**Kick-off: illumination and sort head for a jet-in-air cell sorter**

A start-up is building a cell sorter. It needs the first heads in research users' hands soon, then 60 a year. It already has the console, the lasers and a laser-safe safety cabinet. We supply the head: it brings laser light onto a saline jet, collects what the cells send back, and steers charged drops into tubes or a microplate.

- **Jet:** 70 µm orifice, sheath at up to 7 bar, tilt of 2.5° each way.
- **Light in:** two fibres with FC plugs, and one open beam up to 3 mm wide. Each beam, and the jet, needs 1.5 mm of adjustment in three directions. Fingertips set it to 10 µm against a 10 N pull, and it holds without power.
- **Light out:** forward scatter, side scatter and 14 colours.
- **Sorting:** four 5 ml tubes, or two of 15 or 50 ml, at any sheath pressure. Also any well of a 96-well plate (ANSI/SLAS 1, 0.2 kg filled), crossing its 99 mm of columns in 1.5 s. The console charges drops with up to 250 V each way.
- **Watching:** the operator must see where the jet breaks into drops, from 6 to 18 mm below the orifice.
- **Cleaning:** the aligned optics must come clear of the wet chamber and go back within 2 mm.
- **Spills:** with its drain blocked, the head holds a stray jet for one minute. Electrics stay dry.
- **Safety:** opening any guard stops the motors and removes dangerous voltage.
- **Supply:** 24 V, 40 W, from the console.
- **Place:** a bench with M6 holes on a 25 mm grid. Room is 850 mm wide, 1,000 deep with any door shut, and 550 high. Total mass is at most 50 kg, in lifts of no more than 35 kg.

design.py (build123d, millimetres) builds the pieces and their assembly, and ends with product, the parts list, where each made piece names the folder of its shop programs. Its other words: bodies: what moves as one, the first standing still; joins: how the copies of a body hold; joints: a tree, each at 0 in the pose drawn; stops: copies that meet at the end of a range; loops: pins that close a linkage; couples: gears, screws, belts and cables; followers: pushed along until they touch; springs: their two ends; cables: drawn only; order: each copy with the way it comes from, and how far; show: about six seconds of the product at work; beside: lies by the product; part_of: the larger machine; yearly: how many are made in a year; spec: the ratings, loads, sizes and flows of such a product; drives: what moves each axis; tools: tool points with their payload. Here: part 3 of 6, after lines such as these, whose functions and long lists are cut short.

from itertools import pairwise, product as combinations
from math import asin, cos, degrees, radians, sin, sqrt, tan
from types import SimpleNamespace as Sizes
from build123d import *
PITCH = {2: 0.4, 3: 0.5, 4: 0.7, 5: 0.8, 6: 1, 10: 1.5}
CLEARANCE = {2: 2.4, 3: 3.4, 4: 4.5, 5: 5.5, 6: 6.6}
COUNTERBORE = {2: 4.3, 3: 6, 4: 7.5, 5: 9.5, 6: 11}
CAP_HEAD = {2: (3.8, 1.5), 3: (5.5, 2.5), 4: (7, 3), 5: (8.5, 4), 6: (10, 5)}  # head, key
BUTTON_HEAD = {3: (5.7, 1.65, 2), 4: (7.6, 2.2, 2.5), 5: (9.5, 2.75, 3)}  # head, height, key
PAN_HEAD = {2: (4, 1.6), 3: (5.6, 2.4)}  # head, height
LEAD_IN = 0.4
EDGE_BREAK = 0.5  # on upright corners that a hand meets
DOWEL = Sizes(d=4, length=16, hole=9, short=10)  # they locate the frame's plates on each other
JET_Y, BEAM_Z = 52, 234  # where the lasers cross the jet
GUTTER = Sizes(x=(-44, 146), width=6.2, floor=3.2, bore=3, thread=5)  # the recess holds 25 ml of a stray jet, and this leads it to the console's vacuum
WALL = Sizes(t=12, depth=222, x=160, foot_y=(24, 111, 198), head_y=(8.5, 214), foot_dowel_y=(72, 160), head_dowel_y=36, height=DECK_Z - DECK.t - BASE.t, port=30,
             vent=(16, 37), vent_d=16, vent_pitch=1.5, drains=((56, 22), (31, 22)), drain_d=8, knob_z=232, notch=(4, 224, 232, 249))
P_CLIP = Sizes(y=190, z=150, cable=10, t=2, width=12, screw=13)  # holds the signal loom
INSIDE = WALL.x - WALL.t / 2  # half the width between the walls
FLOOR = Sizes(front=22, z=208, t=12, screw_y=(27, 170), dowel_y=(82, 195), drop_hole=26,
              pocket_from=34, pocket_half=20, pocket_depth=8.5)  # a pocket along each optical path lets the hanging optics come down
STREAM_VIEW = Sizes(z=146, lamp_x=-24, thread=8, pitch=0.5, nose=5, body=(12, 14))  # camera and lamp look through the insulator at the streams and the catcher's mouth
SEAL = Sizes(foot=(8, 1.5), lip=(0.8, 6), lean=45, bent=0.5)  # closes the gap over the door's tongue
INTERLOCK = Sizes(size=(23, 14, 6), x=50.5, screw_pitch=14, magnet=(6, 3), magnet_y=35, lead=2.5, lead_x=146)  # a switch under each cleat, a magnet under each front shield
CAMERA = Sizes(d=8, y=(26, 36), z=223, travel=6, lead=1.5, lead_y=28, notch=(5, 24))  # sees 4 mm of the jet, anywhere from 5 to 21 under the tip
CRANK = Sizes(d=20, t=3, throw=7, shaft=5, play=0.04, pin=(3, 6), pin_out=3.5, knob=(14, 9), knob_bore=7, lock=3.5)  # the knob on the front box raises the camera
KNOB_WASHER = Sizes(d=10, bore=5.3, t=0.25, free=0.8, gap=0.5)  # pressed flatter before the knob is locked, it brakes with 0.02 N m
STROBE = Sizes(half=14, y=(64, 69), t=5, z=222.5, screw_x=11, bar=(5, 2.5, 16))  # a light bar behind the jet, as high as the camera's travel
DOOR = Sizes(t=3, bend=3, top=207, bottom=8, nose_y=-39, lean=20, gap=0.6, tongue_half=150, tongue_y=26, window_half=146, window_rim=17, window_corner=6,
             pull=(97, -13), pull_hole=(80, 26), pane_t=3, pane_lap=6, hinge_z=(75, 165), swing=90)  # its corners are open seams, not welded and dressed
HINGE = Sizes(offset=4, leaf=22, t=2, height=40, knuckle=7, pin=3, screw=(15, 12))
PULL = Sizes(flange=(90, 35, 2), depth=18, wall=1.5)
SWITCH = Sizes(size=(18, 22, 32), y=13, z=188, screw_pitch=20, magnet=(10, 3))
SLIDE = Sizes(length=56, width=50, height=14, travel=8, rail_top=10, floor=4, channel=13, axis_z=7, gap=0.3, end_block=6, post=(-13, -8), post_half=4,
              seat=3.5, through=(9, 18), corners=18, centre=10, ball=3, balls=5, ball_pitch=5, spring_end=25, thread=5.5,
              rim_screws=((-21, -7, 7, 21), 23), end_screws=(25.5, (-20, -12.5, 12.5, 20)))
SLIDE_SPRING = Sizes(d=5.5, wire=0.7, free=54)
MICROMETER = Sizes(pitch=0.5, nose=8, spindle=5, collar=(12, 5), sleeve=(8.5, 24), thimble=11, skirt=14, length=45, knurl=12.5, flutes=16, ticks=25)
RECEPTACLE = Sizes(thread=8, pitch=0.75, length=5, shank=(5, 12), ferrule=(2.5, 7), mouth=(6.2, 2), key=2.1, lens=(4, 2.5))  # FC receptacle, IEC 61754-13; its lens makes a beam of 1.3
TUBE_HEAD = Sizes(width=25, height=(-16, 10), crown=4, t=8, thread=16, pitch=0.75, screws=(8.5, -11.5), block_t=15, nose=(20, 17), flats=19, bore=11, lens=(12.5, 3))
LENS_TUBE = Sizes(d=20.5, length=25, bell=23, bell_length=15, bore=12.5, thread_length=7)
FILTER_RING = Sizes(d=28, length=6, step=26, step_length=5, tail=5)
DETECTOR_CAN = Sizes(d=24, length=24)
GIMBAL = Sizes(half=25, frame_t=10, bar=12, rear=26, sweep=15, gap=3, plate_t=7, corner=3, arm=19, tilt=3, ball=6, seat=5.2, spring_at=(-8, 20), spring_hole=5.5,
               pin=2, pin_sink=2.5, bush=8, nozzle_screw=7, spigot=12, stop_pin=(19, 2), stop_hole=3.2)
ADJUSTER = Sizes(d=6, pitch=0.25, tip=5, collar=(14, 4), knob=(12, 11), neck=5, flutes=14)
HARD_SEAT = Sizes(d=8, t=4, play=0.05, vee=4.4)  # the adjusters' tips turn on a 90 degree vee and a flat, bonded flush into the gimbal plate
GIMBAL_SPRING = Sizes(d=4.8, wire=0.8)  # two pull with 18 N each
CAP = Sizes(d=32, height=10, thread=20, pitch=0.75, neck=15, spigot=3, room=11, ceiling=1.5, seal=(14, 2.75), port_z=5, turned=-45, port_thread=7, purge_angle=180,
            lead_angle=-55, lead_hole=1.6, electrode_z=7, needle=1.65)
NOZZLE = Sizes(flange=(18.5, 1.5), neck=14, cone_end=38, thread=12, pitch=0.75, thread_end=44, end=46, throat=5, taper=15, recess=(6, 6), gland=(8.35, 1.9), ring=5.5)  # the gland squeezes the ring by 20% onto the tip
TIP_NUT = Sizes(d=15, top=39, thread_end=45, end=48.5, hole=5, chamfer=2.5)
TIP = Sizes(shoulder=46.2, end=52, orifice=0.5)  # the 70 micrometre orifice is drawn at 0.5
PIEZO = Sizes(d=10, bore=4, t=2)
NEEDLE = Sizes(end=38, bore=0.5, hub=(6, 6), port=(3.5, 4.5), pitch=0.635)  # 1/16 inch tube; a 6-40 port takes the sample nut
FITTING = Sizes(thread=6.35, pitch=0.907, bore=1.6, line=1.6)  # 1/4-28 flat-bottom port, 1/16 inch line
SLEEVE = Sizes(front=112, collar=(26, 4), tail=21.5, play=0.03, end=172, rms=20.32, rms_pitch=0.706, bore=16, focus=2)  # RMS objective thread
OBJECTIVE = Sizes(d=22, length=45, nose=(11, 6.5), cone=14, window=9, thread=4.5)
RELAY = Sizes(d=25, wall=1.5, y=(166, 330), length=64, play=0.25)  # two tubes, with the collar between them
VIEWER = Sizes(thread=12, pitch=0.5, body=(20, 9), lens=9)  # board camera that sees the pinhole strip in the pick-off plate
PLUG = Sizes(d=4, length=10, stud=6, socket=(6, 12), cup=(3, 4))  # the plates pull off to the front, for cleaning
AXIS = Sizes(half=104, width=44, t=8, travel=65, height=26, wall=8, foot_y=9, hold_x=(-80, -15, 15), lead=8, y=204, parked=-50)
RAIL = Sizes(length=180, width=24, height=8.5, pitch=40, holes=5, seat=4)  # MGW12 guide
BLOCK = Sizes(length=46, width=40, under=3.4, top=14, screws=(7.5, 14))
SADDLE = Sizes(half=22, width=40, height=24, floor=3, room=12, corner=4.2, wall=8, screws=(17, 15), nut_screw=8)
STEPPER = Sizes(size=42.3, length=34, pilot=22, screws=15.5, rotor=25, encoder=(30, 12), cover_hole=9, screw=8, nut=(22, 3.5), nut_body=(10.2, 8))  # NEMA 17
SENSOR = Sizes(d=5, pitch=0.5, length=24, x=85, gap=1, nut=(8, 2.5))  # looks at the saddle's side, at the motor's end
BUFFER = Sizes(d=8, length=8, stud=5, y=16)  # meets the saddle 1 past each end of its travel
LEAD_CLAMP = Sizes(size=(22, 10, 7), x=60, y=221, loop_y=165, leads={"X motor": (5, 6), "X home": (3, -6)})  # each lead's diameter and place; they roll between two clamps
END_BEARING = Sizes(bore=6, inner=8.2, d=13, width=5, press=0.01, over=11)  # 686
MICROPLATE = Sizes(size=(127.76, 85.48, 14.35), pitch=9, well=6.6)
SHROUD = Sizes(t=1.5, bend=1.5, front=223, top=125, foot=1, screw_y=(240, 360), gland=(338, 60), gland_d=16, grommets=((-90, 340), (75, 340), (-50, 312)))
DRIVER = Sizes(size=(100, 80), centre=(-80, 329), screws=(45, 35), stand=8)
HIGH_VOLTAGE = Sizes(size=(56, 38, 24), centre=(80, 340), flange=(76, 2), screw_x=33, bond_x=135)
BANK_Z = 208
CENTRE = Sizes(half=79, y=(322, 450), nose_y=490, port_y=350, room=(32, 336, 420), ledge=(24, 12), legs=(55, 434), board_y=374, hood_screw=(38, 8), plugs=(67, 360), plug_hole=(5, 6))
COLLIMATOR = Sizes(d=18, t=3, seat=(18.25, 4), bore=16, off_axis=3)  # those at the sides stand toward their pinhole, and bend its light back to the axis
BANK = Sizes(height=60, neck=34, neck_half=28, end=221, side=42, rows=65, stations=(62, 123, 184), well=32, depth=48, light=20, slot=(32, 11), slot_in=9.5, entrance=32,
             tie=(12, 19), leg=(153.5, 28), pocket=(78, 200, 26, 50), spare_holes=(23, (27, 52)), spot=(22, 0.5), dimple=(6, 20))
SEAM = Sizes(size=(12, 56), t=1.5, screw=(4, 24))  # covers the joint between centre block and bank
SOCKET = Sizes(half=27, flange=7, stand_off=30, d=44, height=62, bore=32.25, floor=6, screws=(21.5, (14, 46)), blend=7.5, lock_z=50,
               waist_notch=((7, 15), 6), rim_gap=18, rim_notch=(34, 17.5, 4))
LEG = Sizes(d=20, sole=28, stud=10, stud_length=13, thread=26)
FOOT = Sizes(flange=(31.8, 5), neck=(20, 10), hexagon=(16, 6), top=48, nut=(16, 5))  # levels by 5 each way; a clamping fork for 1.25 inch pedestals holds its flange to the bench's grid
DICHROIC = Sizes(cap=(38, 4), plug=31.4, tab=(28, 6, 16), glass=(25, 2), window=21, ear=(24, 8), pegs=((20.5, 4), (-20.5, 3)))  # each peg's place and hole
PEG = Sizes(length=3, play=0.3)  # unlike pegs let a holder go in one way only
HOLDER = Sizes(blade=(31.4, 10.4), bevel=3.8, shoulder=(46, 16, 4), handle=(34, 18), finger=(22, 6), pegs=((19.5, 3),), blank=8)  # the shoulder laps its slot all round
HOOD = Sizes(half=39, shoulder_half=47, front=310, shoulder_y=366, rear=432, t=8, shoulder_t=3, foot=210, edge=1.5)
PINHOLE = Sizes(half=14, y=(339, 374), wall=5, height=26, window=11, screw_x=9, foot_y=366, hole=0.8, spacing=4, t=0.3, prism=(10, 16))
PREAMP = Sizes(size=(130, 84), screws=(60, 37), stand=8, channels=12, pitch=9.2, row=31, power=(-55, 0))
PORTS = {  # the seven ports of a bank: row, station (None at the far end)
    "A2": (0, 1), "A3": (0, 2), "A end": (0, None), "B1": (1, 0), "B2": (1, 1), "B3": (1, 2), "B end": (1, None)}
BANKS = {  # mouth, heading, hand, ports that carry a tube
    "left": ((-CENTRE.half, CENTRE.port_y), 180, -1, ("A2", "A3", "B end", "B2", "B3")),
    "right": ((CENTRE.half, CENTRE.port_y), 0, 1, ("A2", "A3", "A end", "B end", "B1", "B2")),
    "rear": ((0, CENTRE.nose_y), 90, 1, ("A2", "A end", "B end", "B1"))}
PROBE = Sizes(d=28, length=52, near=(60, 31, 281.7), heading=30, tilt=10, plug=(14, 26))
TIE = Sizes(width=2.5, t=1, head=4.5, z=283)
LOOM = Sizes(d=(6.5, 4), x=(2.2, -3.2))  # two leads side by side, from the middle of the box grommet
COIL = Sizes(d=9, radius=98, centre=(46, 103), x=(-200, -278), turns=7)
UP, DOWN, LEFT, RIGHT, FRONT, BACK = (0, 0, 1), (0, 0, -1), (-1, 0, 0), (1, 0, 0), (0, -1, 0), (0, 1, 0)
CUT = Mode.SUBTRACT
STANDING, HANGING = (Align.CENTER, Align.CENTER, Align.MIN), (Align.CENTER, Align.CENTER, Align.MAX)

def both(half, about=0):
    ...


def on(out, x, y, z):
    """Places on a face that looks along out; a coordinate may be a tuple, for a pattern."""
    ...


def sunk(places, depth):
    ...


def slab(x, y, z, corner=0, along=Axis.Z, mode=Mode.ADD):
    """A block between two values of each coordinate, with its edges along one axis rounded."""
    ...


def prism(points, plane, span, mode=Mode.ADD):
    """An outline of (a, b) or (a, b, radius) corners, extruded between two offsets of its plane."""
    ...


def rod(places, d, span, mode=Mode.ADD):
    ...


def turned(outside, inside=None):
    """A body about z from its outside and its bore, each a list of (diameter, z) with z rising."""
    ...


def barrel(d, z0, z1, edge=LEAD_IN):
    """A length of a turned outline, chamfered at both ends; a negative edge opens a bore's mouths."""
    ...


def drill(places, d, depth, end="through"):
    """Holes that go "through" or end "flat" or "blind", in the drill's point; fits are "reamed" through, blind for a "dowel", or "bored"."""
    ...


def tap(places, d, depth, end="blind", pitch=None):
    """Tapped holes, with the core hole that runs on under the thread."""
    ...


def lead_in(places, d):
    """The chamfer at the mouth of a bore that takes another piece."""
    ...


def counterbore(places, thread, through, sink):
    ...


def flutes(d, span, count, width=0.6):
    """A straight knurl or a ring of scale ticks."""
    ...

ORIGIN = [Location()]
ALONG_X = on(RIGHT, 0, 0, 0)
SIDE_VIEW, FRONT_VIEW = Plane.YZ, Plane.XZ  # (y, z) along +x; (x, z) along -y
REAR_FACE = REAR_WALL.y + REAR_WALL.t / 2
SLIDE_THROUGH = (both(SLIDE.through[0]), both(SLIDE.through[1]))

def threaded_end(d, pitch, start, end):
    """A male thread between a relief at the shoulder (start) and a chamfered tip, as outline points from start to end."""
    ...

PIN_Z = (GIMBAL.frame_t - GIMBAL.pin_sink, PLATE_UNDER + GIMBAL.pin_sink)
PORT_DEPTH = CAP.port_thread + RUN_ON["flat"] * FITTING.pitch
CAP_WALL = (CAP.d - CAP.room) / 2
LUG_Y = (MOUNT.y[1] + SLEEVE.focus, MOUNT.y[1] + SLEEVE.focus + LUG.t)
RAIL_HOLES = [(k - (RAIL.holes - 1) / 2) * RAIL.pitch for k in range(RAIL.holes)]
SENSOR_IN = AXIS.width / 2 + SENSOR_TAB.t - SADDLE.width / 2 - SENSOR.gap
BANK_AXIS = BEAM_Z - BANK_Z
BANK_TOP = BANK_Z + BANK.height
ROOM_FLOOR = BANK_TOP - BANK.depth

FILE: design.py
def bank_place(name):
    (x, y), heading, _, _ = BANKS[name]
    return Pos(x, y, BANK_Z) * Rot(0, 0, heading)


def port_place(port, hand):
    """On a bank's underside edge, below a port; x points out of the bank."""
    row, station = PORTS[port]
    y = hand * row * BANK.rows
    if station is None:
        return Pos(BANK.end, y, 0)
    side = hand * (1 if row else -1)
    return Pos(BANK.stations[station], y + side * BANK.side, 0) * Rot(0, 0, 90 * side)


def bank_legs(hand):
    return on(DOWN, BANK.leg[0], (-hand * BANK.leg[1], hand * (BANK.rows + BANK.leg[1])), 0)


MIRROR_FACES = ((135, -135), (-45, 135))  # where the coated face looks, in each row: its first mirror, and the others


def mirror_places(hand):
    """The first row's first mirror feeds the second row; the others feed the ports beside them."""
    return [Pos(x, hand * row * BANK.rows, BANK.height) * Rot(0, 0, hand * MIRROR_FACES[row][station > 0] + 90) for (station, x), row in combinations(enumerate(BANK.stations), (0, 1))]


def filter_places(hand):
    """A slot inside each port, and one in the neck for the filter that stops the laser's own light."""
    mouths = {port: port_place(port, hand) * Pos(-BANK.slot_in, 0) for port in PORTS} | {"entrance": Pos(BANK.entrance, 0)}
    return {port: place * Pos(0, 0, BANK.height) * Rot(0, 0, 90) for port, place in mouths.items()}


def peg_holes(places, pegs):
    for x, d in pegs:
        drill([place * Pos(x, 0) for place in places], d, PEG.length + 1, "blind")


def holder_pegs(pegs):
    for x, d in pegs:
        rod(on(UP, x, 0, 0), d - PEG.play, (-PEG.length, 0))


def mirror_wells(places):
    drill(places, BANK.well, BANK.depth, "flat")
    lead_in(places, BANK.well)
    peg_holes(places, DICHROIC.pegs)


def neck_side(hand, x, z):
    return on((0, -hand, 0), x, -hand * BANK.neck_half, z)


def tie_screws(z):
    return on(UP, BANK.tie[0], both(BANK.tie[1]), z)


def detector_bank(hand):
    near, far = -hand * BANK.side, hand * (BANK.rows + BANK.side)
    neck = hand * BANK.neck_half
    corners = [(x, y, EDGE_BREAK) for x, y in ((BANK.neck, near), (BANK.end, near), (BANK.end, far), (BANK.neck, far))]
    prism([(0, -neck), (BANK.neck, -neck, 7.5), *corners, (BANK.neck, neck, 7.5), (0, neck)], Plane.XY, (0, BANK.height))
    slab((-1, CENTRE.ledge[0] + 0.5), both(BANK.side), (-1, CENTRE.ledge[1]), mode=CUT)
    slab(BANK.pocket[:2], both(BANK.pocket[2] / 2, hand * BANK.rows / 2), (-1, BANK.pocket[3]), corner=8, mode=CUT)
    for place in filter_places(hand).values():
        with BuildSketch(Plane(place)) as slot:
            SlotOverall(*BANK.slot)
        extrude(slot.sketch, amount=-BANK.depth, mode=CUT)
    peg_holes(filter_places(hand).values(), HOLDER.pegs)
    for port in PORTS:
        place = port_place(port, hand)
        reach = BANK.end - (0 if port == "A end" else BANK.stations[0]) if PORTS[port][1] is None else BANK.side + (BANK.rows if port == "B1" else 0)
        drill([place * mouth for mouth in on(RIGHT, 0, 0, BANK_AXIS)], BANK.light, reach)
        tap([place * mouth for mouth in on(RIGHT, 0, both(SOCKET.screws[0]), SOCKET.screws[1])], 4, 8.5)
    mirror_wells(mirror_places(hand))
    between = [(a + b) / 2 for a, b in zip(BANK.stations, BANK.stations[1:])]
    drill(on(UP, between, (0, hand * BANK.rows), BANK.height), *BANK.spot, "flat")
    drill(on(UP, between, (hand * (BANK.rows - BANK.dimple[1]), hand * (BANK.rows + BANK.dimple[1])), BANK.height), BANK.dimple[0], BANK.spot[1], "flat")
    tap(neck_side(hand, *SEAM.screw) + neck_side(hand, *BANK.spare_holes), 3, 6)
    counterbore(tie_screws(BANK.height), 4, BANK.height - CENTRE.ledge[1], 21)
    tap(bank_legs(hand), LEG.stud, LEG.stud_length + 2)


def make_right_bank():
    with BuildPart() as bank:
        detector_bank(1)
    return bank.part


def make_left_bank():
    with BuildPart() as bank:
        detector_bank(-1)
    return bank.part


CENTRE_LEGS = on(DOWN, both(CENTRE.legs[0]), CENTRE.legs[1], BANK_Z)
PREAMP_FEET = on(DOWN, both(PREAMP.screws[0]), both(PREAMP.screws[1], CENTRE.board_y), BANK_Z)
HOOD_SCREWS = on(FRONT, both(CENTRE.hood_screw[0]), CENTRE.y[0], BANK_Z + CENTRE.hood_screw[1])
PINHOLE_FEET = on(UP, both(PINHOLE.screw_x), PINHOLE.foot_y, ROOM_FLOOR)
RELAY_LOCK = on(UP, 0, (CENTRE.y[0] + RELAY.y[1]) / 2, BANK_TOP)
CENTRE_PLUGS = on(UP, both(CENTRE.plugs[0]), CENTRE.plugs[1], BANK_TOP)
SIDE_LENSES = [place for side in both(1) for place in on((side, 0, 0), side * CENTRE.half, CENTRE.port_y, BEAM_Z + side * COLLIMATOR.off_axis)]
REAR_LENS = on(BACK, 0, CENTRE.nose_y, BEAM_Z)


def make_centre_block():
    front, rear = CENTRE.y
    reach, ledge = CENTRE.ledge
    with BuildPart() as block:
        right = [(CENTRE.half, front), (CENTRE.half, rear, EDGE_BREAK), (BANK.neck_half, rear, 7.5), (BANK.neck_half, CENTRE.nose_y)]
        prism(right + [(-x, *rest) for x, *rest in right[::-1]], Plane.XY, (BANK_Z, BANK_TOP))
        ledge_y = CENTRE.port_y + BANK.neck_half
        right = [(CENTRE.half + reach, front), (CENTRE.half + reach, ledge_y), (CENTRE.half, ledge_y, 7.5), *right[1:3], (BANK.neck_half, CENTRE.nose_y + reach)]
        prism(right + [(-x, *rest) for x, *rest in right[::-1]], Plane.XY, (BANK_Z, BANK_Z + ledge))  # the ledges that carry the banks
        for name in BANKS:
            tap([bank_place(name) * place for place in tie_screws(ledge)], 4, ledge, "through")
        slab(both(CENTRE.room[0]), CENTRE.room[1:], (ROOM_FLOOR, BANK_TOP + 1), corner=8, mode=CUT)
        drill(on(FRONT, 0, front, BEAM_Z), RELAY.d + RELAY.play, CENTRE.room[1] - front)
        lead_in(on(FRONT, 0, front, BEAM_Z), RELAY.d + RELAY.play)
        drill(SIDE_LENSES + REAR_LENS, *COLLIMATOR.seat, "flat")
        drill(REAR_LENS, COLLIMATOR.bore, CENTRE.nose_y - CENTRE.room[2])
        drill(SIDE_LENSES, COLLIMATOR.bore, CENTRE.half - CENTRE.room[0] + 3)
        drill(CENTRE_PLUGS, *CENTRE.plug_hole, "blind")
        tap(RELAY_LOCK, 4, BANK_TOP - BEAM_Z - RELAY.d / 2 + 0.5, "through")
        tap(CENTRE_LEGS, LEG.stud, LEG.stud_length + 2)
        tap(PREAMP_FEET + HOOD_SCREWS + PINHOLE_FEET, 3, 7)
    return block.part


def make_hood():
    arch = RELAY.d / 2 + 0.5
    with BuildPart() as hood:
        right = [(HOOD.shoulder_half, HOOD.front, 2), (HOOD.shoulder_half, HOOD.shoulder_y - 8, 7.5), (HOOD.half, HOOD.shoulder_y, 7.5), (HOOD.half, HOOD.rear, 2)]
        prism(right + [(-x, *rest) for x, *rest in right[::-1]], Plane.XY, (HOOD.foot, BANK_TOP + HOOD.shoulder_t))
        slab(both(HOOD.half), (HOOD.front, HOOD.rear), (BANK_TOP, BANK_TOP + HOOD.t), corner=2)
        chamfer(hood.edges().group_by(Axis.Z)[-1], HOOD.edge)
        slab(both(HOOD.shoulder_half + 1), (CENTRE.y[0], HOOD.rear), (HOOD.foot - 1, BANK_TOP), mode=CUT)
        slab(both(arch), both(20, HOOD.front), (HOOD.foot - 20, BEAM_Z + arch), corner=arch - 0.5, along=Axis.Y, mode=CUT)  # straddles the relay tube
        counterbore(sunk(HOOD_SCREWS, HOOD.front - CENTRE.y[0]), 3, CENTRE.y[0] - HOOD.front, 5)
    return hood.part


def make_seam_strip():
    """Its origin is on its screw; y runs up."""
    width, height = SEAM.size
    top = BANK.height - SEAM.screw[1]
    with BuildPart() as strip:
        slab(both(width / 2), (top - height, top), (0, SEAM.t), corner=1)
        drill(on(UP, 0, 0, SEAM.t), CLEARANCE[3], SEAM.t)
    return strip.part


PINHOLE_SCREWS = on(FRONT, both(PINHOLE.screw_x), PINHOLE.y[0], BEAM_Z)


def make_pinhole_carrier():
    front, rear = PINHOLE.y
    base = BEAM_Z - PINHOLE.prism[1] / 2
    with BuildPart() as carrier:
        prism([(front, ROOM_FLOOR), (rear, ROOM_FLOOR), (rear, base), (front + PINHOLE.wall, base), (front + PINHOLE.wall, ROOM_FLOOR + PINHOLE.height), (front, ROOM_FLOOR + PINHOLE.height)], SIDE_VIEW, both(PINHOLE.half))
        drill(on(FRONT, 0, front, BEAM_Z), PINHOLE.window, PINHOLE.wall)
        tap(PINHOLE_SCREWS, 2, PINHOLE.wall, "through")
        drill(sunk(PINHOLE_FEET, ROOM_FLOOR - base), CLEARANCE[3], base - ROOM_FLOOR)
    return carrier.part


def make_pinhole_strip():
    with BuildPart() as strip:
        slab(both(PINHOLE.half - 1), both(2 * PINHOLE.spacing), (0, PINHOLE.t), corner=1)
        drill(on(UP, 0, (-PINHOLE.spacing, 0, PINHOLE.spacing), PINHOLE.t), PINHOLE.hole, PINHOLE.t)
        drill(on(UP, both(PINHOLE.screw_x), 0, PINHOLE.t), CLEARANCE[2], PINHOLE.t)
    return strip.part


SOCKET_SCREWS = on(RIGHT, SOCKET.flange, both(SOCKET.screws[0]), SOCKET.screws[1])
SOCKET_LOCK = on(RIGHT, SOCKET.stand_off + SOCKET.d / 2, 0, SOCKET.lock_z)


def make_tube_socket():
    """x points out of the bank."""
    waist, (notch_x, notch_depth), (rim_x, rim_y, rim_depth) = SOCKET.d / 2 - 5, SOCKET.waist_notch, SOCKET.rim_notch
    with BuildPart() as socket:
        with BuildSketch() as outline:
            Polygon((0, -SOCKET.half), (SOCKET.flange, -SOCKET.half), (SOCKET.flange, -waist), (SOCKET.stand_off, -SOCKET.d / 2 + 0.5),
                    (SOCKET.stand_off, SOCKET.d / 2 - 0.5), (SOCKET.flange, waist), (SOCKET.flange, SOCKET.half), (0, SOCKET.half), align=None)
            with Locations((SOCKET.stand_off, 0)):
                Circle(SOCKET.d / 2)
            fillet([v for v in outline.vertices() if abs(abs(v.Y) - waist) < 0.01], SOCKET.blend)
        extrude(amount=SOCKET.height)
        slab(notch_x, both(SOCKET.half), (SOCKET.height - notch_depth, SOCKET.height), mode=CUT)
        slab((notch_x[0], SOCKET.stand_off), both(SOCKET.rim_gap / 2), (SOCKET.height - notch_depth, SOCKET.height), corner=3.2, mode=CUT)  # the rim ends blunt where the notch opens the bore
        for side in both(1):
            slab((rim_x, rim_x + SOCKET.d), sorted((side * rim_y, side * SOCKET.d)), (SOCKET.height - rim_depth, SOCKET.height), corner=3.2, mode=CUT)
        drill(on(UP, SOCKET.stand_off, 0, SOCKET.height), SOCKET.bore, SOCKET.height - SOCKET.floor, "flat")
        lead_in(on(UP, SOCKET.stand_off, 0, SOCKET.height), SOCKET.bore)
        drill(on(LEFT, 0, 0, BANK_AXIS), BANK.light, SOCKET.stand_off - 10)
        counterbore(sunk(SOCKET_SCREWS, -SOCKET.d), 4, SOCKET.flange + SOCKET.d, SOCKET.d)
        tap(SOCKET_LOCK, 3, (SOCKET.d - SOCKET.bore) / 2 + 0.5, "through")
    return socket.part


def make_leg():
    with BuildPart() as leg:
        turned(barrel(LEG.d, LEG.sole, BANK_Z, 0.6) + threaded_end(LEG.stud, PITCH[LEG.stud], BANK_Z, BANK_Z + LEG.stud_length))
        tap(on(DOWN, 0, 0, LEG.sole), LEG.stud, LEG.thread)
    return leg.part


GLASS_Z = BANK_AXIS - BANK.height  # from the bank's top
HOLDER_FOOT = 0.5 - BANK.depth


def make_dichroic_holder():
    """z from the bank's top; the glass stands across y with its coated face to -y, and two pegs keep it at 45 degrees."""
    cap_d, cap_t = DICHROIC.cap
    glass_d, glass_t = DICHROIC.glass
    with BuildPart() as holder:
        rod(ORIGIN, DICHROIC.plug, (HOLDER_FOOT, 0))
        for side in both(1):
            prism([(side * glass_t * 1.5, HOLDER_FOOT - 1), (side * DICHROIC.plug, HOLDER_FOOT - 1), (side * DICHROIC.plug, GLASS_Z + glass_d / 2 + DICHROIC.plug), (side * glass_t * 1.5, GLASS_Z + glass_d / 2 + glass_t * 1.5)], SIDE_VIEW, both(cap_d), CUT)
        rod(ORIGIN, cap_d, (0, cap_t))
        slab(both(DICHROIC.ear[0]), both(DICHROIC.ear[1] / 2), (0, cap_t), corner=3)
        holder_pegs(DICHROIC.pegs)
        slab(both(DICHROIC.tab[0] / 2), both(DICHROIC.tab[1] / 2), (0, cap_t + DICHROIC.tab[2]), corner=1)
        glass_seat(glass_t * 1.5)
    return holder.part


def glass_seat(half):
    drill(on(FRONT, 0, -half, GLASS_Z), DICHROIC.window, 2 * half)
    drill(on(FRONT, 0, -half, GLASS_Z), DICHROIC.glass[0] + 0.4, half + DICHROIC.glass[1] / 2, "flat")


def slot_cover(foot):
    """A blade for a bank's slot, under the shoulder that shuts out the room's light."""
    (width, t), (length, breadth, height) = HOLDER.blade, HOLDER.shoulder
    right = [(width / 2 - HOLDER.bevel, -t / 2), (width / 2, HOLDER.bevel - t / 2), (width / 2, t / 2 - HOLDER.bevel), (width / 2 - HOLDER.bevel, t / 2)]
    prism(right + [(-x, y) for x, y in right[::-1]], Plane.XY, (foot, 0))
    slab(both(length / 2), both(breadth / 2), (0, height))
    holder_pegs(HOLDER.pegs)


def make_filter_holder():
    t, shoulder = HOLDER.blade[1], HOLDER.shoulder[2]
    with BuildPart() as holder:
        slot_cover(HOLDER_FOOT)
        slab(both(HOLDER.handle[0] / 2), (0, t / 2), (0, shoulder + HOLDER.handle[1]), corner=2, along=Axis.Y)
        slab(both(HOLDER.finger[0] / 2), both(t), both(HOLDER.finger[1] / 2, shoulder + HOLDER.handle[1] * 0.6), corner=2, along=Axis.Y, mode=CUT)
        glass_seat(t / 2)
    return holder.part


def make_slot_blank():
    """Closes the slot of a port that has no tube."""
    with BuildPart() as blank:
        slot_cover(-HOLDER.blank)
    return blank.part


# ================================================================ bought parts
def shank(d, length):
    tip = 0.12 * d
    return [(d - 2 * tip, -length), (d, tip - length), (d, 0)]


def key_socket(key, top, depth):
    with BuildSketch(Plane.XY.offset(top)) as hexagon:
        RegularPolygon(key / 2, 6, major_radius=False)
    extrude(hexagon.sketch, amount=-depth, mode=CUT)


def make_cap_screw(d, length):
    head, key = CAP_HEAD[d]
    with BuildPart() as screw:
        turned(shank(d, length) + [(head, 0), (head, 0.9 * d), (0.9 * head, d)])
        key_socket(key, d, 0.55 * d)
    return screw.part


def make_button_screw(d, length):
    head, height, key = BUTTON_HEAD[d]
    with BuildPart() as screw:
        turned(shank(d, length) + [(head, 0), (head, 0.15 * height), (0.9 * head, 0.4 * height), (0.7 * head, 0.78 * height), (0.45 * head, height)])
        key_socket(key, height, 0.65 * height)
    return screw.part


def make_pan_screw(d, length):
    head, height = PAN_HEAD[d]
    with BuildPart() as screw:
        turned(shank(d, length) + [(head, 0), (head, 0.45 * height), (0.57 * head, height)])
        with Locations((0, 0, height)), PolarLocations(0, 2, angular_range=180):
            Box(0.5 * head, 0.12 * head, 0.6 * height, align=HANGING, mode=CUT)
    return screw.part


def make_set_screw(d, length):
    with BuildPart() as screw:
        turned(shank(d, length))
        key_socket(d / 2, 0, 0.4 * length)
    return screw.part


def make_dowel(d, length):
    with BuildPart() as pin:
        turned(barrel(d, 0, length, 0.25))
    return pin.part


def make_disc(d, t):
    """A lens, filter or magnet."""
    with BuildPart() as disc:
        turned(barrel(d, 0, t, 0.2))
    return disc.part


def make_ball():
    with BuildPart() as ball:
        Sphere(GIMBAL.ball / 2)
    return ball.part


def make_o_ring(bore, cord):
    with BuildPart() as ring:
        Torus((bore + cord) / 2, cord / 2)
    return ring.part

def ball_ways(apex):
    """The two V ways, cut from body and carriage alike."""
    for side in both(1):
        y = side * (SLIDE.channel - SLIDE.gap / 2)
        prism([(y - apex, SLIDE.axis_z), (y, SLIDE.axis_z - apex), (y + apex, SLIDE.axis_z), (y, SLIDE.axis_z + apex)], SIDE_VIEW, both(SLIDE.length), CUT)


def make_slide_body():
    """The U of a ball slide, with its balls and the post that the micrometer pushes."""
    half = SLIDE.length / 2
    with BuildPart() as body:
        slab(both(half), both(SLIDE.width / 2), (0, SLIDE.rail_top))
        slab(both(half), both(SLIDE.channel), (SLIDE.floor, SLIDE.height), mode=CUT)
        slab((-half, SLIDE.end_block + SLIDE.travel - half), both(SLIDE.channel), (0, SLIDE.floor), mode=CUT)
        ball_ways(SLIDE.ball * 0.68)
        slab(SLIDE.post, both(SLIDE.post_half), (SLIDE.floor, SLIDE.rail_top))
        with Locations(on(UP, [k * SLIDE.ball_pitch for k in range(-1, SLIDE.balls - 1)], both(SLIDE.channel - SLIDE.gap / 2), SLIDE.axis_z)):
            Sphere(SLIDE.ball / 2)
        counterbore(on(UP, *SLIDE_THROUGH, SLIDE.rail_top), 3, SLIDE.rail_top, SLIDE.rail_top - SLIDE.seat)
        tap(on(DOWN, both(SLIDE.centre), both(SLIDE.centre), 0), 3, SLIDE.floor, "through")
        drill(on(DOWN, SLIDE.rim_screws[0], both(SLIDE.rim_screws[1]), 0), 3, 1.5, "flat")
    return body.part


SLIDE_TAPPED = on(UP, both(SLIDE.corners), both(SLIDE.corners), SLIDE.height) + on(UP, *SLIDE_THROUGH[::-1], SLIDE.height)
SLIDE_NOSE = Location(Plane((-SLIDE.length / 2, 0, SLIDE.axis_z), x_dir=UP, z_dir=LEFT))


def make_slide_carriage():
    """The T of a ball slide, which holds the micrometer."""
    half, tongue, under = SLIDE.length / 2, SLIDE.channel - SLIDE.gap, SLIDE.rail_top + SLIDE.gap
    with BuildPart() as carriage:
        slab(both(half), both(SLIDE.width / 2), (under, SLIDE.height))
        slab(both(half), both(tongue), (SLIDE.floor + SLIDE.gap, under))
        ball_ways(SLIDE.ball * 0.72)
        slab((-half, SLIDE.end_block - half), both(tongue - 2), (SLIDE.gap, under))
        slab((SLIDE.end_block - half, SLIDE.post[1] + SLIDE.travel), both(SLIDE.post_half + 0.5), (0, under), mode=CUT)
        slab((0, SLIDE.spring_end), both(SLIDE_SPRING.d / 2 + 0.25), (0, under), mode=CUT)
        drill(on(UP, *SLIDE_THROUGH, SLIDE.height), COUNTERBORE[3], SLIDE.height)
        tap(SLIDE_TAPPED, 3, SLIDE.thread, "through")
        drill(on(UP, both(SLIDE.end_screws[0]), SLIDE.end_screws[1], SLIDE.height), 3, 1.5, "flat")
        tap([SLIDE_NOSE], MICROMETER.nose, SLIDE.end_block, "through", pitch=MICROMETER.pitch)
    return carriage.part


def make_slide_spring():
    with BuildPart() as spring:
        rod(ORIGIN, SLIDE_SPRING.d, (0, SLIDE.spring_end - SLIDE.post[1]))
        rod(ORIGIN, SLIDE_SPRING.d - 2 * SLIDE_SPRING.wire, (0, SLIDE.spring_end - SLIDE.post[1]), CUT)
    return spring.part


SPINDLE_TIP = -SLIDE.length / 2 - SLIDE.post[0]
THIMBLE_ROOM = MICROMETER.sleeve[1] + SLIDE.travel + 1


def make_micrometer_barrel():
    (collar_d, collar_t), (sleeve_d, sleeve_end) = MICROMETER.collar, MICROMETER.sleeve
    with BuildPart() as sleeve:
        turned([(MICROMETER.nose, -SLIDE.end_block), (MICROMETER.nose, 0)] + barrel(collar_d, 0, collar_t) + [(sleeve_d, collar_t), (sleeve_d, sleeve_end)],
               [(MICROMETER.spindle, -SLIDE.end_block), (MICROMETER.spindle, sleeve_end)])
        with Locations((0, 0, collar_t / 2)), PolarLocations(collar_d / 2, 4, 45):
            Cylinder(0.9, 2, rotation=(0, 90, 0), mode=CUT)  # for the pin spanner
    return sleeve.part


def thimble(rings):
    """Spindle and graduated thimble with its knurled rings."""
    skirt, end, d = MICROMETER.skirt, MICROMETER.length, MICROMETER.thimble
    bore = MICROMETER.sleeve[0] + 0.2
    knurls = [point for z0, z1 in rings for point in [(d, z0)] + barrel(MICROMETER.knurl, z0, z1, 0.3) + [(d, z1)]]
    turned([(2, SPINDLE_TIP), (MICROMETER.spindle, SPINDLE_TIP + 1), (MICROMETER.spindle, THIMBLE_ROOM), (bore, THIMBLE_ROOM), (bore, skirt), (bore + 0.8, skirt), (d, skirt + 5)]
           + knurls + [(d, end - LEAD_IN), (d - 2 * LEAD_IN, end), (d - 2.5, end), (d - 2.5, end - 0.3)])
    for span in rings:
        flutes(MICROMETER.knurl, span, MICROMETER.flutes)
    flutes(d, (skirt + 3, skirt + 7), MICROMETER.ticks, 0.3)


def make_plain_thimble():
    with BuildPart() as part:
        thimble([(29, 39)])
        with Locations(on(UP, 0, 0, (41, 43))):
            Torus(MICROMETER.thimble / 2, 0.3, mode=CUT)  # the rings of its end cap
    return part.part


def make_differential_thimble():
    with BuildPart() as part:
        thimble([(22, 27), (38, 44)])
    return part.part


def make_adjuster_bush():
    collar_d, collar_t = ADJUSTER.collar
    top = GIMBAL.frame_t + collar_t
    with BuildPart() as bush:
        turned([(GIMBAL.bush - 0.6, 0), (GIMBAL.bush, 0.5), (GIMBAL.bush, GIMBAL.frame_t), (collar_d - 2, GIMBAL.frame_t), (collar_d - 2, top - 2.5)] + barrel(collar_d, top - 2.5, top), [(ADJUSTER.d, 0), (ADJUSTER.d, top)])
        flutes(collar_d, (top - 2.5, top), 24, 0.5)
    return bush.part


KNOB_Z = GIMBAL.gap + GIMBAL.frame_t + ADJUSTER.collar[1] + ADJUSTER.neck  # above the adjuster's tip
PAD_Y = LUG_Y[0] + DOWEL.short
FOCUS_KNOB_Z = REAR_FACE + ADJUSTER.collar[1] + ADJUSTER.neck - PAD_Y


def make_adjuster_screw(knob_z):
    d, height = ADJUSTER.knob
    with BuildPart() as screw:
        turned([(ADJUSTER.d - 0.6, ADJUSTER.tip / 2), (ADJUSTER.d, ADJUSTER.tip / 2 + 0.3), (ADJUSTER.d, knob_z)] + barrel(d, knob_z, knob_z + height, 0.7))
        with Locations((0, 0, ADJUSTER.tip / 2)):
            Sphere(ADJUSTER.tip / 2)
        flutes(d, (knob_z, knob_z + height - 1.5), ADJUSTER.flutes, 1)
        key_socket(2, knob_z + height, 3)
    return screw.part


def make_flat_seat():
    with BuildPart() as seat:
        turned(barrel(HARD_SEAT.d, -HARD_SEAT.t, 0))
    return seat.part


def make_vee_seat():
    """Its groove runs along x: it points at the pivot ball, and stops the plate from turning."""
    half = HARD_SEAT.vee / 2
    with BuildPart() as seat:
        add(make_flat_seat())
        prism([(-half, 0), (0, -half), (half, 0)], SIDE_VIEW, both(HARD_SEAT.d / 2), CUT)
    return seat.part


def make_gimbal_spring():
    """Close coils between two eyes, which lie in the XZ plane."""
    wire, coil = GIMBAL_SPRING.wire, GIMBAL_SPRING.d
    eye = (coil - wire) / 2
    centre = PIN_Z[0] + GIMBAL.pin / 2 + wire / 2 - eye
    with BuildPart() as spring:
        rod(ORIGIN, coil, both(centre - eye + wire / 4))
        rod(ORIGIN, coil - 2 * wire, both(centre - eye - wire), CUT)
        with Locations(on(FRONT, 0, 0, both(centre))):
            Torus(eye, wire / 2)
    return spring.part


def make_nozzle_tip():
    recess_d, recess_depth = NOZZLE.recess
    top = recess_depth - NOZZLE.end
    with BuildPart() as tip:
        turned([(1.4, -TIP.end), (TIP_NUT.hole - 0.2, -TIP_NUT.end), (TIP_NUT.hole - 0.2, -TIP.shoulder), (recess_d - 0.05, -TIP.shoulder), (recess_d - 0.05, top)], [(TIP.orifice, -TIP.end), (NOZZLE.throat, top)])
    return tip.part


def make_tube_piece(d, bore, length):
    """The piezo ring, a bearing ring or a coil spring."""
    with BuildPart() as tube:
        turned([(d, 0), (d, length)], [(bore, 0), (bore, length)])
    return tube.part


def make_sample_needle():
    (hub_d, top), (port_d, port_depth) = NEEDLE.hub, NEEDLE.port
    with BuildPart() as needle:
        turned([(FITTING.line, -NEEDLE.end), (FITTING.line, 0), (hub_d, 0), (hub_d, top)], [(NEEDLE.bore, -NEEDLE.end), (NEEDLE.bore, top - port_depth), (port_d, top - port_depth), (port_d, top)])
    return needle.part


def make_potting():
    """Buries the piezo and its leads, and fills the cap down to the top of the ports, so that no air stays above them."""
    face = FITTING.bore / 2 - CAP.port_z
    with BuildPart() as resin:
        turned([(CAP.room, face), (CAP.room, -CAP.ceiling)], [(FITTING.line, face), (FITTING.line, -CAP.ceiling)])
        with Locations((0, 0, -CAP.ceiling - PIEZO.t)):
            add(make_tube_piece(PIEZO.d, PIEZO.bore, PIEZO.t), mode=CUT)
    return resin.part


def make_feed_through():
    """Carries the charge electrode, which touches the sheath."""
    with BuildPart() as pin:
        turned([(1, -CAP_WALL - 2), (1, -CAP_WALL), (3, -CAP_WALL), (3, 0.1), (4.5, 0.1), (4.5, 4)])
    return pin.part


def make_sheath_fitting():
    with BuildPart() as fitting:
        turned([(5, -PORT_DEPTH), (5, 0.2 - CAP.port_thread), (FITTING.thread, 0.6 - CAP.port_thread), (FITTING.thread, 1), (7.5, 1), (7.5, 9), (5, 9), (5, 16)], [(FITTING.bore, -PORT_DEPTH), (FITTING.bore, 16)])
        with BuildSketch(Plane.XY.offset(10)):
            RegularPolygon(4.2, 6)
            Circle(FITTING.bore / 2, mode=CUT)
        extrude(amount=5)
    return fitting.part


def make_line_fitting():
    """A fingertight nut on its line; z points to its tip."""
    with BuildPart() as nut:
        turned(barrel(9.5, 0, 10.5, 0.8) + [(4.8, 10.5), (4.8, 17), (2.4, 21)], [(4.5, 0), (FITTING.line, 4), (FITTING.line, 21)])
        flutes(9.5, (0, 10.5), 12, 0.8)
    return nut.part


def make_sample_nut():
    with BuildPart() as nut:
        turned([(NEEDLE.port[0], 0), (NEEDLE.port[0], 8), (2.2, 11)], [(FITTING.line, 0), (FITTING.line, 11)])
        with BuildSketch():
            RegularPolygon(3.2, 6)
            Circle(FITTING.line / 2, mode=CUT)
        extrude(amount=3)
    return nut.part


def make_nozzle_plug():
    with BuildPart() as plug:
        slab(both(4), both(2.5), (0, 6), corner=0.5)
        slab(both(1), (0, 3.3), (1, 6))  # its key
        rod(on(UP, (-2.5, 0, 2.5), 0, 6), 0.7, (0, 4))
    return plug.part


def make_probe():
    """The loose scatter detector, with the bayonet plug of its lead; z from its near end."""
    plug_d, plug_length = PROBE.plug
    with BuildPart() as probe:
        turned([(7, -plug_length), (plug_d - 2, 2 - plug_length), (plug_d, 3 - plug_length), (plug_d, 9 - plug_length), (plug_d - 1.5, 9 - plug_length), (plug_d - 1.5, -8), (10, -8), (10, -5), (12, -5), (12, 0)] + barrel(PROBE.d, 0, PROBE.length, 0.8))
        flutes(plug_d, (3 - plug_length, 9 - plug_length), 20)
        drill(on(UP, 0, 0, PROBE.length), 12, 4)
    return probe.part


def make_detector_can():
    with BuildPart() as can:
        turned([(TUBE_HEAD.thread - 1, -FILTER_RING.tail), (TUBE_HEAD.thread, 0.5 - FILTER_RING.tail), (TUBE_HEAD.thread, 0)] + barrel(DETECTOR_CAN.d, 0, DETECTOR_CAN.length, 0.6))
        drill(on(DOWN, 0, 0, -FILTER_RING.tail), LENS_TUBE.bore, FILTER_RING.tail)
        rod(on(FRONT, 0, -DETECTOR_CAN.d / 2, DETECTOR_CAN.length * 0.65), 3.2, (-1, 0.8))  # the screw of its shell
    return can.part


def make_objective():
    """z runs back from its shoulder."""
    nose_d, nose_length = OBJECTIVE.nose
    with BuildPart() as lens:
        turned([(nose_d, -OBJECTIVE.length), (nose_d, nose_length - OBJECTIVE.length), (OBJECTIVE.d, OBJECTIVE.cone - OBJECTIVE.length), (OBJECTIVE.d, 0), (SLEEVE.rms, 0), (SLEEVE.rms, OBJECTIVE.thread - 0.5), (SLEEVE.rms - 1, OBJECTIVE.thread)],
               [(OBJECTIVE.window, -OBJECTIVE.length), (OBJECTIVE.window, nose_length - OBJECTIVE.length), (SLEEVE.bore - 2, OBJECTIVE.thread)])
    return lens.part


def make_drop_camera():
    """z runs toward the jet."""
    with BuildPart() as camera:
        turned(barrel(CAMERA.d, *CAMERA.y))
        drill(on(UP, 0, 0, CAMERA.y[1]), 5, 1, "flat")
    return camera.part


def make_strobe_lamp():
    """z runs from its holder toward the jet, x up."""
    width, t, height = STROBE.bar
    with BuildPart() as lamp:
        slab(both(height / 2), both(width / 2), (0, t), corner=1)
        rod(ORIGIN, 3, (STROBE.y[0] - STROBE.y[1], 0))
    return lamp.part


def make_stream_unit():
    """The stream camera or its lamp, which looks along -z."""
    with BuildPart() as unit:
        turned(shank(STREAM_VIEW.thread, STREAM_VIEW.nose) + barrel(STREAM_VIEW.body[0], 0, STREAM_VIEW.body[1]))
        drill(on(DOWN, 0, 0, -STREAM_VIEW.nose), 5, 0.5, "flat")
    return unit.part


def make_shield_switch():
    length, width, height = INTERLOCK.size
    with BuildPart() as switch:
        slab(both(length / 2), both(width / 2), (0, height), corner=1)
        drill(on(UP, both(INTERLOCK.screw_pitch / 2), 0, height), CLEARANCE[3], height)
    return switch.part


KNOB_LOCK = on(RIGHT, CRANK.knob[0] / 2, 0, CRANK.lock)


def make_box_knob():
    d, height = CRANK.knob
    with BuildPart() as knob:
        turned(barrel(d, 0, height, 1))
        flutes(d, (0, height), 10, 1)
        drill(on(DOWN, 0, 0, 0), CRANK.shaft, CRANK.knob_bore, "flat")
        tap(KNOB_LOCK, 3, d / 2 - 1, "through")
    return knob.part


def make_spill_barb():
    with BuildPart() as barb:
        turned(shank(GUTTER.thread, 5) + [(4.5, 0), (4.5, 8), (5.5, 8), (4, 12)], [(GUTTER.bore, -5), (GUTTER.bore, 12)])
        with BuildSketch():
            RegularPolygon(4, 6, major_radius=False)
            Circle(GUTTER.bore / 2, mode=CUT)
        extrude(amount=3)
    return barb.part


def make_levelling_foot():
    (flange_d, flange_t), (neck_d, neck_top), (flats, hexagon_t) = FOOT.flange, FOOT.neck, FOOT.hexagon
    with BuildPart() as foot:
        turned(barrel(flange_d, 0, flange_t) + [(neck_d, flange_t), (neck_d, neck_top), (LEG.stud, neck_top)] + barrel(LEG.stud, neck_top, FOOT.top, 1)[2:])
        with BuildSketch(Plane.XY.offset(neck_top)):
            RegularPolygon(flats / 2, 6, major_radius=False)
        extrude(amount=hexagon_t)
    return foot.part


def make_pinhole_camera():
    size, depth = VIEWER.body
    with BuildPart() as camera:
        slab(both(size / 2), both(size / 2), (0, depth), corner=2)
        rod(ORIGIN, VIEWER.thread, (-VIEWER.lens, 0))
        drill(on(DOWN, 0, 0, -VIEWER.lens), 7, 1)
    return camera.part


def make_receptacle():
    """z from the shoulder above its stem. Its sleeve centres the ferrule and stops it, and the plug's key and nut hold it there."""
    (shank_d, shank_length), (ferrule, deep), (mouth, mouth_depth), end = RECEPTACLE.shank, RECEPTACLE.ferrule, RECEPTACLE.mouth, RECEPTACLE.length
    lens_d, lens_t = RECEPTACLE.lens
    with BuildPart() as receptacle:
        turned(barrel(shank_d, -shank_length, 0, 0.2)[:2] + [(shank_d, 0), (RECEPTACLE.thread, 0)] + barrel(RECEPTACLE.thread, 0, end)[2:],
               [(lens_d + 0.04, -shank_length), (lens_d + 0.04, lens_t - shank_length), (lens_d - 0.8, lens_t - shank_length), (1.5, end - deep), (ferrule, end - deep), (ferrule, end - mouth_depth), (mouth, end - mouth_depth), (mouth, end)])
        slab((0, RECEPTACLE.thread), both(RECEPTACLE.key / 2), (end - mouth_depth, end), mode=CUT)
    return receptacle.part


def make_plate_plug():
    with BuildPart() as plug:
        turned(shank(3, PLUG.stud) + [(PLUG.d, 0), (PLUG.d, PLUG.length - 1.5), (PLUG.d - 1.5, PLUG.length)])
    return plug.part


def make_plate_socket():
    (d, length), (cup_d, cup_length) = PLUG.socket, PLUG.cup
    with BuildPart() as socket:
        turned([(cup_d, -length - cup_length), (cup_d, -length)] + barrel(d, -length, 0, 0.3),
               [(cup_d - 1, -length - cup_length), (cup_d - 1, -length), (0, -length), (0, -PLUG.length - 0.5), (PLUG.d, -PLUG.length - 0.5), (PLUG.d, -0.3), (PLUG.d + 0.6, 0)])
    return socket.part


def make_door_seal():
    """The foot stands clear behind the door's tongue, whose lower edge bends the lip."""
    (width, t), (lip, drop), lean = SEAL.foot, SEAL.lip, radians(SEAL.lean)
    span, root_z, tip_z, across = both(INSIDE - 0.5), FLOOR.z - t, FLOOR.z - drop, lip / cos(lean)
    root, tip = (DOOR.tongue_y - SEAL.bent / cos(lean) + (z - DOOR.top + DOOR.t) * tan(lean) for z in (root_z, tip_z))
    with BuildPart() as seal:
        slab(span, (root, root + width), (root_z, FLOOR.z))
        prism([(root, root_z), (tip, tip_z), (tip + across, tip_z), (root + across, root_z)], SIDE_VIEW, span)
    return seal.part


def make_suction_spigot():
    with BuildPart() as spigot:
        turned(shank(WALL.vent_d, WALL.t - 2) + [(16, 14), (17.5, 14), (16, 20), (17.5, 20), (15, 27)], [(12, 2 - WALL.t), (12, 27)])
        with BuildSketch():
            RegularPolygon(9.5, 6, major_radius=False)
            Circle(6, mode=CUT)
        extrude(amount=6)
    return spigot.part


def make_buffer():
    with BuildPart() as buffer:
        turned(shank(3, BUFFER.stud) + [(BUFFER.d, 0)] + barrel(BUFFER.d, 0, BUFFER.length, 0.8)[2:])
    return buffer.part


def make_lead_clamp():
    length, width, height = LEAD_CLAMP.size
    with BuildPart() as clamp:
        slab(both(length / 2), both(width / 2), (0, height), corner=2)
        for d, x in LEAD_CLAMP.leads.values():
            slab(both(d / 2, x), both(width), both(d), corner=d / 2 - 0.2, along=Axis.Y, mode=CUT)
        drill(on(UP, 0, 0, height), CLEARANCE[3], height)
    return clamp.part


def make_post_knob():
    with BuildPart() as knob:
        turned(shank(3, 5) + [(11, 0), (11, 5)])
        fillet(knob.edges().group_by(Axis.Z)[-1], 4)
    return knob.part


def make_blanking_plug():
    d, depth = CENTRE.plug_hole
    with BuildPart() as plug:
        turned([(d - 0.6, 1 - depth), (d, 1.5 - depth), (d, 0), (d + 2, 0), (d + 2, 0.5), (d, 1.2)])
    return plug.part


def make_button():
    with BuildPart() as button:
        turned([(8, -10), (8, 0), (9.5, 0), (9.5, 0.6), (8.5, 1)])
    return button.part


def make_led():
    with BuildPart() as led:
        turned([(3.8, 0), (3.8, 1), (3, 1), (3, 3.8), (2.2, 4.9), (0.4, 5.3)])
        slab(both(1.5), both(0.25), (-4, 0))
    return led.part


def make_thumb_screw(d, length, knob, height, grooves=0):
    with BuildPart() as screw:
        turned(shank(d, length) + barrel(knob, 0, height, 1))
        if grooves:
            flutes(knob, (0, height), grooves, 1)
    return screw.part


def make_knob_washer():
    half, t, rise = KNOB_WASHER.d / 2, KNOB_WASHER.t, KNOB_WASHER.free - KNOB_WASHER.t
    with BuildPart() as washer:
        with BuildSketch(FRONT_VIEW):
            with BuildLine():
                for z in (0, t):
                    ThreePointArc((-half - t, z), (0, z + rise), (half + t, z))
                for x in both(half + t):
                    Line((x, 0), (x, t))
            make_face()
        extrude(amount=KNOB_WASHER.d, both=True)
        Cylinder(half, KNOB_WASHER.d, mode=Mode.INTERSECT)
        Cylinder(KNOB_WASHER.bore / 2, KNOB_WASHER.d, mode=CUT)
    return washer.part


def make_grommet(hole, bore, d, wall, lip):
    """Its top lip stands on z = 0."""
    with BuildPart() as ring:
        turned([(hole + 1, -wall - 1), (hole + 2, -wall), (hole, -wall), (hole, 0), (d, 0), (d, lip * 0.6), (d - lip, lip)], [(bore, -wall - 1), (bore, lip)])
    return ring.part


def make_gland():
    with BuildPart() as gland:
        turned([(SHROUD.gland_d, -8), (SHROUD.gland_d, 0), (19, 0), (19, 3.5), (15.2, 3.5), (15.2, 5.5), (21, 7), (21, 19), (15.2, 25)], [(COIL.d + 0.2, -8), (COIL.d + 0.2, 25)])
    return gland.part


def make_lock_nut(d, flats, t):
    with BuildPart() as nut:
        with BuildSketch():
            RegularPolygon(flats / 2, 6, major_radius=False)
            Circle(d / 2, mode=CUT)
        extrude(amount=t)
    return nut.part


def make_console_plug(d, length):
    """z runs from its cable to its keyed mouth."""
    ring = (length - 16, length - 4)
    with BuildPart() as plug:
        turned([(d - 10, 0), (d - 4, 12), (d - 4, ring[0])] + barrel(d, *ring, 1) + [(d - 5, ring[1]), (d - 5, length)])
        flutes(d, ring, 18, 1)
        drill(on(UP, 0, 0, length), d - 7, 8, "flat")
        slab(both(1), (d / 2 - 4.5, d / 2 - 3), (length - 8, length))  # its key
    return plug.part


def make_cable_tie():
    with BuildPart() as tie:
        for grown, mode in ((TIE.t, Mode.ADD), (0, CUT)):
            with BuildSketch(), Locations(((LOOM.x[0] + LOOM.x[1] + (LOOM.d[0] - LOOM.d[1]) / 2) / 2, 0)):
                SlotOverall(LOOM.x[0] - LOOM.x[1] + sum(LOOM.d) / 2 + 2 * grown, LOOM.d[0] + 2 * grown)
            extrude(amount=TIE.width, mode=mode)
        slab((LOOM.x[1] - LOOM.d[1] / 2 - TIE.head, LOOM.x[1] - LOOM.d[1] / 2 - 0.2), both(TIE.head / 2), both(TIE.head / 2, TIE.width / 2))
    return tie.part


def make_p_clip():
    """z stands out from the wall, on its screw; x runs up."""
    outside = P_CLIP.cable + 2 * P_CLIP.t
    with BuildPart() as clip:
        rod(on(BACK, -P_CLIP.screw, 0, outside / 2), outside - 0.2, both(P_CLIP.width / 2))
        slab((-P_CLIP.screw, P_CLIP.width / 2), both(P_CLIP.width / 2), (0, P_CLIP.t))
        rod(on(BACK, -P_CLIP.screw, 0, outside / 2), P_CLIP.cable + 0.05, both(P_CLIP.width), CUT)
        drill(on(UP, 0, 0, P_CLIP.t), CLEARANCE[4], P_CLIP.t)
    return clip.part


def make_drain_fitting():
    """Passes the wall; its outer barb takes the suction line."""
    with BuildPart() as fitting:
        turned([(4, -WALL.t - 12), (5.5, -WALL.t - 8), (4.5, -WALL.t - 8), (4.5, -WALL.t), (WALL.drain_d, -WALL.t), (WALL.drain_d, 0)] + barrel(13, 0, 4) + [(8, 4), (8, 7), (10, 7), (10, 12), (5, 12), (5, 14)], [(3, -WALL.t - 12), (3, 14)])
    return fitting.part


def hinge_leaf(way, knuckles):
    """Its origin is on the pin; the leaf lies on the left wall (way 1) or on the door (way -1)."""
    face = (HINGE.offset - HINGE.t, HINGE.offset)
    slab(face, (way * (HINGE.knuckle / 2 + 0.7), way * HINGE.leaf), both(HINGE.height / 2))
    for span in knuckles:
        rod(ORIGIN, HINGE.knuckle, span)
        slab(face, (0, way * HINGE.leaf), span)
    drill(on(LEFT, face[0], way * HINGE.screw[0], both(HINGE.screw[1])), CLEARANCE[3], HINGE.t)


def make_hinge_fixed():
    outer = [(-HINGE.height / 2, -HINGE.height / 4 - 0.1), (HINGE.height / 4 + 0.1, HINGE.height / 2)]
    with BuildPart() as leaf:
        hinge_leaf(1, outer)
        rod(ORIGIN, HINGE.pin, both(HINGE.height / 2))
        for span in outer:  # the stops
            slab((-2 * HINGE.offset, 0), both(HINGE.offset - HINGE.t), span)
    return leaf.part


def make_hinge_moving():
    with BuildPart() as leaf:
        hinge_leaf(-1, [both(HINGE.height / 4)])
        rod(ORIGIN, HINGE.pin + 0.1, both(HINGE.height), CUT)
    return leaf.part


def make_door_pull():
    (length, width), (flange_x, flange_y, flange_t) = DOOR.pull_hole, PULL.flange
    with BuildPart() as pull:
        slab(both(flange_x / 2), both(flange_y / 2), (0, flange_t), corner=1.5)
        slab(both(length / 2 - 0.1), both(width / 2 - 0.1), (-PULL.depth, 0), corner=1.5)
        for side in both(1):  # its barbs
            prism([(side * (length / 2 - 0.5), -DOOR.t), (side * (length / 2 + 0.5), -DOOR.t), (side * (length / 2 - 0.5), -DOOR.t - 5)], FRONT_VIEW, both(width / 4))
        slab(both(length / 2 - PULL.wall), both(width / 2 - PULL.wall), (PULL.wall - PULL.depth, flange_t), corner=1, mode=CUT)
    return pull.part


def make_door_switch():
    """z stands out from the wall, x runs up."""
    out, width, height = SWITCH.size
    with BuildPart() as switch:
        slab(both(height / 2), both(width / 2), (0, out), corner=1.5)
        counterbore(on(UP, both(SWITCH.screw_pitch / 2), 0, out), 3, out, out - 5)
    return switch.part


def make_rail():
    with BuildPart() as rail:
        slab(both(RAIL.length / 2), both(RAIL.width / 2), (0, RAIL.height))
        for side in both(1):
            slab(both(RAIL.length), both(1, side * RAIL.width / 2), both(1, RAIL.height - 2.5), mode=CUT)
        counterbore(on(UP, RAIL_HOLES, 0, RAIL.height), 4, RAIL.height, RAIL.height - RAIL.seat)
    return rail.part


BLOCK_SCREWS = on(UP, both(BLOCK.screws[0]), both(BLOCK.screws[1]), BLOCK.top)


def make_guide_block():
    with BuildPart() as block:
        slab(both(BLOCK.length / 2), both(BLOCK.width / 2), (BLOCK.under, BLOCK.top))
        slab(both(BLOCK.length), both(RAIL.width / 2 + 0.05), (0, RAIL.height + 0.05), mode=CUT)
        for side in both(1):
            slab(both(BLOCK.length / 2), both(0.95, side * RAIL.width / 2), both(0.95, RAIL.height - 2.5))
        tap(BLOCK_SCREWS, 3, 4, "through")
    return block.part


STATOR_SCREWS = on(LEFT, 0, both(STEPPER.screws), both(STEPPER.screws))
SCREW_REACH = 2 * AXIS.half - AXIS.wall + END_BEARING.width  # from the motor's face to the far bearing's shoulder
SHAFT_END = STEPPER.length + STEPPER.encoder[1]  # flush with the encoder's cover: the anvil bears on it while the far bearing is pressed on


def make_stepper_stator():
    """x runs back from its face; the encoder's cover stands on its rear, with a hole for the shaft."""
    half, cut = STEPPER.size / 2, 4
    quarter = [(half, half - cut), (half - cut, half)]
    with BuildPart() as stator:
        prism(quarter + [(-b, a) for a, b in quarter] + [(-a, -b) for a, b in quarter] + [(b, -a) for a, b in quarter], SIDE_VIEW, (0, STEPPER.length))
        rod(ALONG_X, STEPPER.pilot, (-2, 0))
        rod(ALONG_X, STEPPER.encoder[0], (STEPPER.length, SHAFT_END))
        rod(ALONG_X, STEPPER.rotor + 0.4, (6, STEPPER.length - 6), CUT)
        rod(ALONG_X, STEPPER.screw + 0.05, (-2, STEPPER.length + 2), CUT)
        rod(ALONG_X, STEPPER.rotor + 0.4, (STEPPER.length + 2, STEPPER.length + 6), CUT)
        rod(ALONG_X, STEPPER.cover_hole, (STEPPER.length + 2, SHAFT_END), CUT)
        tap(STATOR_SCREWS, 3, 5, "through")
    return stator.part


def make_stepper_rotor():
    """Rotor, encoder disc and lead screw in one."""
    with BuildPart() as rotor:
        rod(ALONG_X, STEPPER.screw, (END_BEARING.width + 0.5 - SCREW_REACH, SHAFT_END))
        rod(ALONG_X, END_BEARING.bore, (-SCREW_REACH, 0))
        rod(ALONG_X, STEPPER.rotor, (6.05, STEPPER.length - 6.05))
        rod(ALONG_X, STEPPER.rotor - 1, (STEPPER.length + 3.5, STEPPER.length + 4.5))
    return rotor.part


NUT_SCREWS = on(LEFT, 0, both(SADDLE.nut_screw), 0)


def make_lead_nut():
    with BuildPart() as nut:
        rod(ALONG_X, STEPPER.nut[0], (0, STEPPER.nut[1]))
        rod(ALONG_X, STEPPER.nut_body[0], (-STEPPER.nut_body[1], 0))
        rod(ALONG_X, STEPPER.screw + 0.05, both(STEPPER.nut[0]), CUT)
        tap(NUT_SCREWS, 3, STEPPER.nut[1], "through")
    return nut.part


def make_home_sensor():
    with BuildPart() as sensor:
        turned(barrel(SENSOR.d, -SENSOR_IN, SENSOR.length - SENSOR_IN))
    return sensor.part


def make_deflection_supply():
    (length, width, height), (flange, t) = HIGH_VOLTAGE.size, HIGH_VOLTAGE.flange
    with BuildPart() as supply:
        slab(both(length / 2), both(width / 2), (0, height), corner=2)
        slab(both(flange / 2), both(width / 2), (0, t), corner=2)
        drill(on(UP, both(HIGH_VOLTAGE.screw_x), 0, t), CLEARANCE[3], t)
    return supply.part


def make_standoff():
    with BuildPart() as post:
        with BuildSketch():
            RegularPolygon(2.75, 6, major_radius=False)
        extrude(amount=DRIVER.stand)
        turned(shank(3, 5))
        tap(on(UP, 0, 0, DRIVER.stand), 3, 6, "through")
    return post.part


def make_microplate():
    length, width, height = MICROPLATE.size
    with BuildPart() as plate:
        slab(both(length / 2), both(width / 2), (0, height), corner=3.2)
        with Locations((0, 0, height)), GridLocations(MICROPLATE.pitch, MICROPLATE.pitch, 12, 8):
            Cylinder(MICROPLATE.well / 2, height - 3.5, align=HANGING, mode=CUT)
    return plate.part
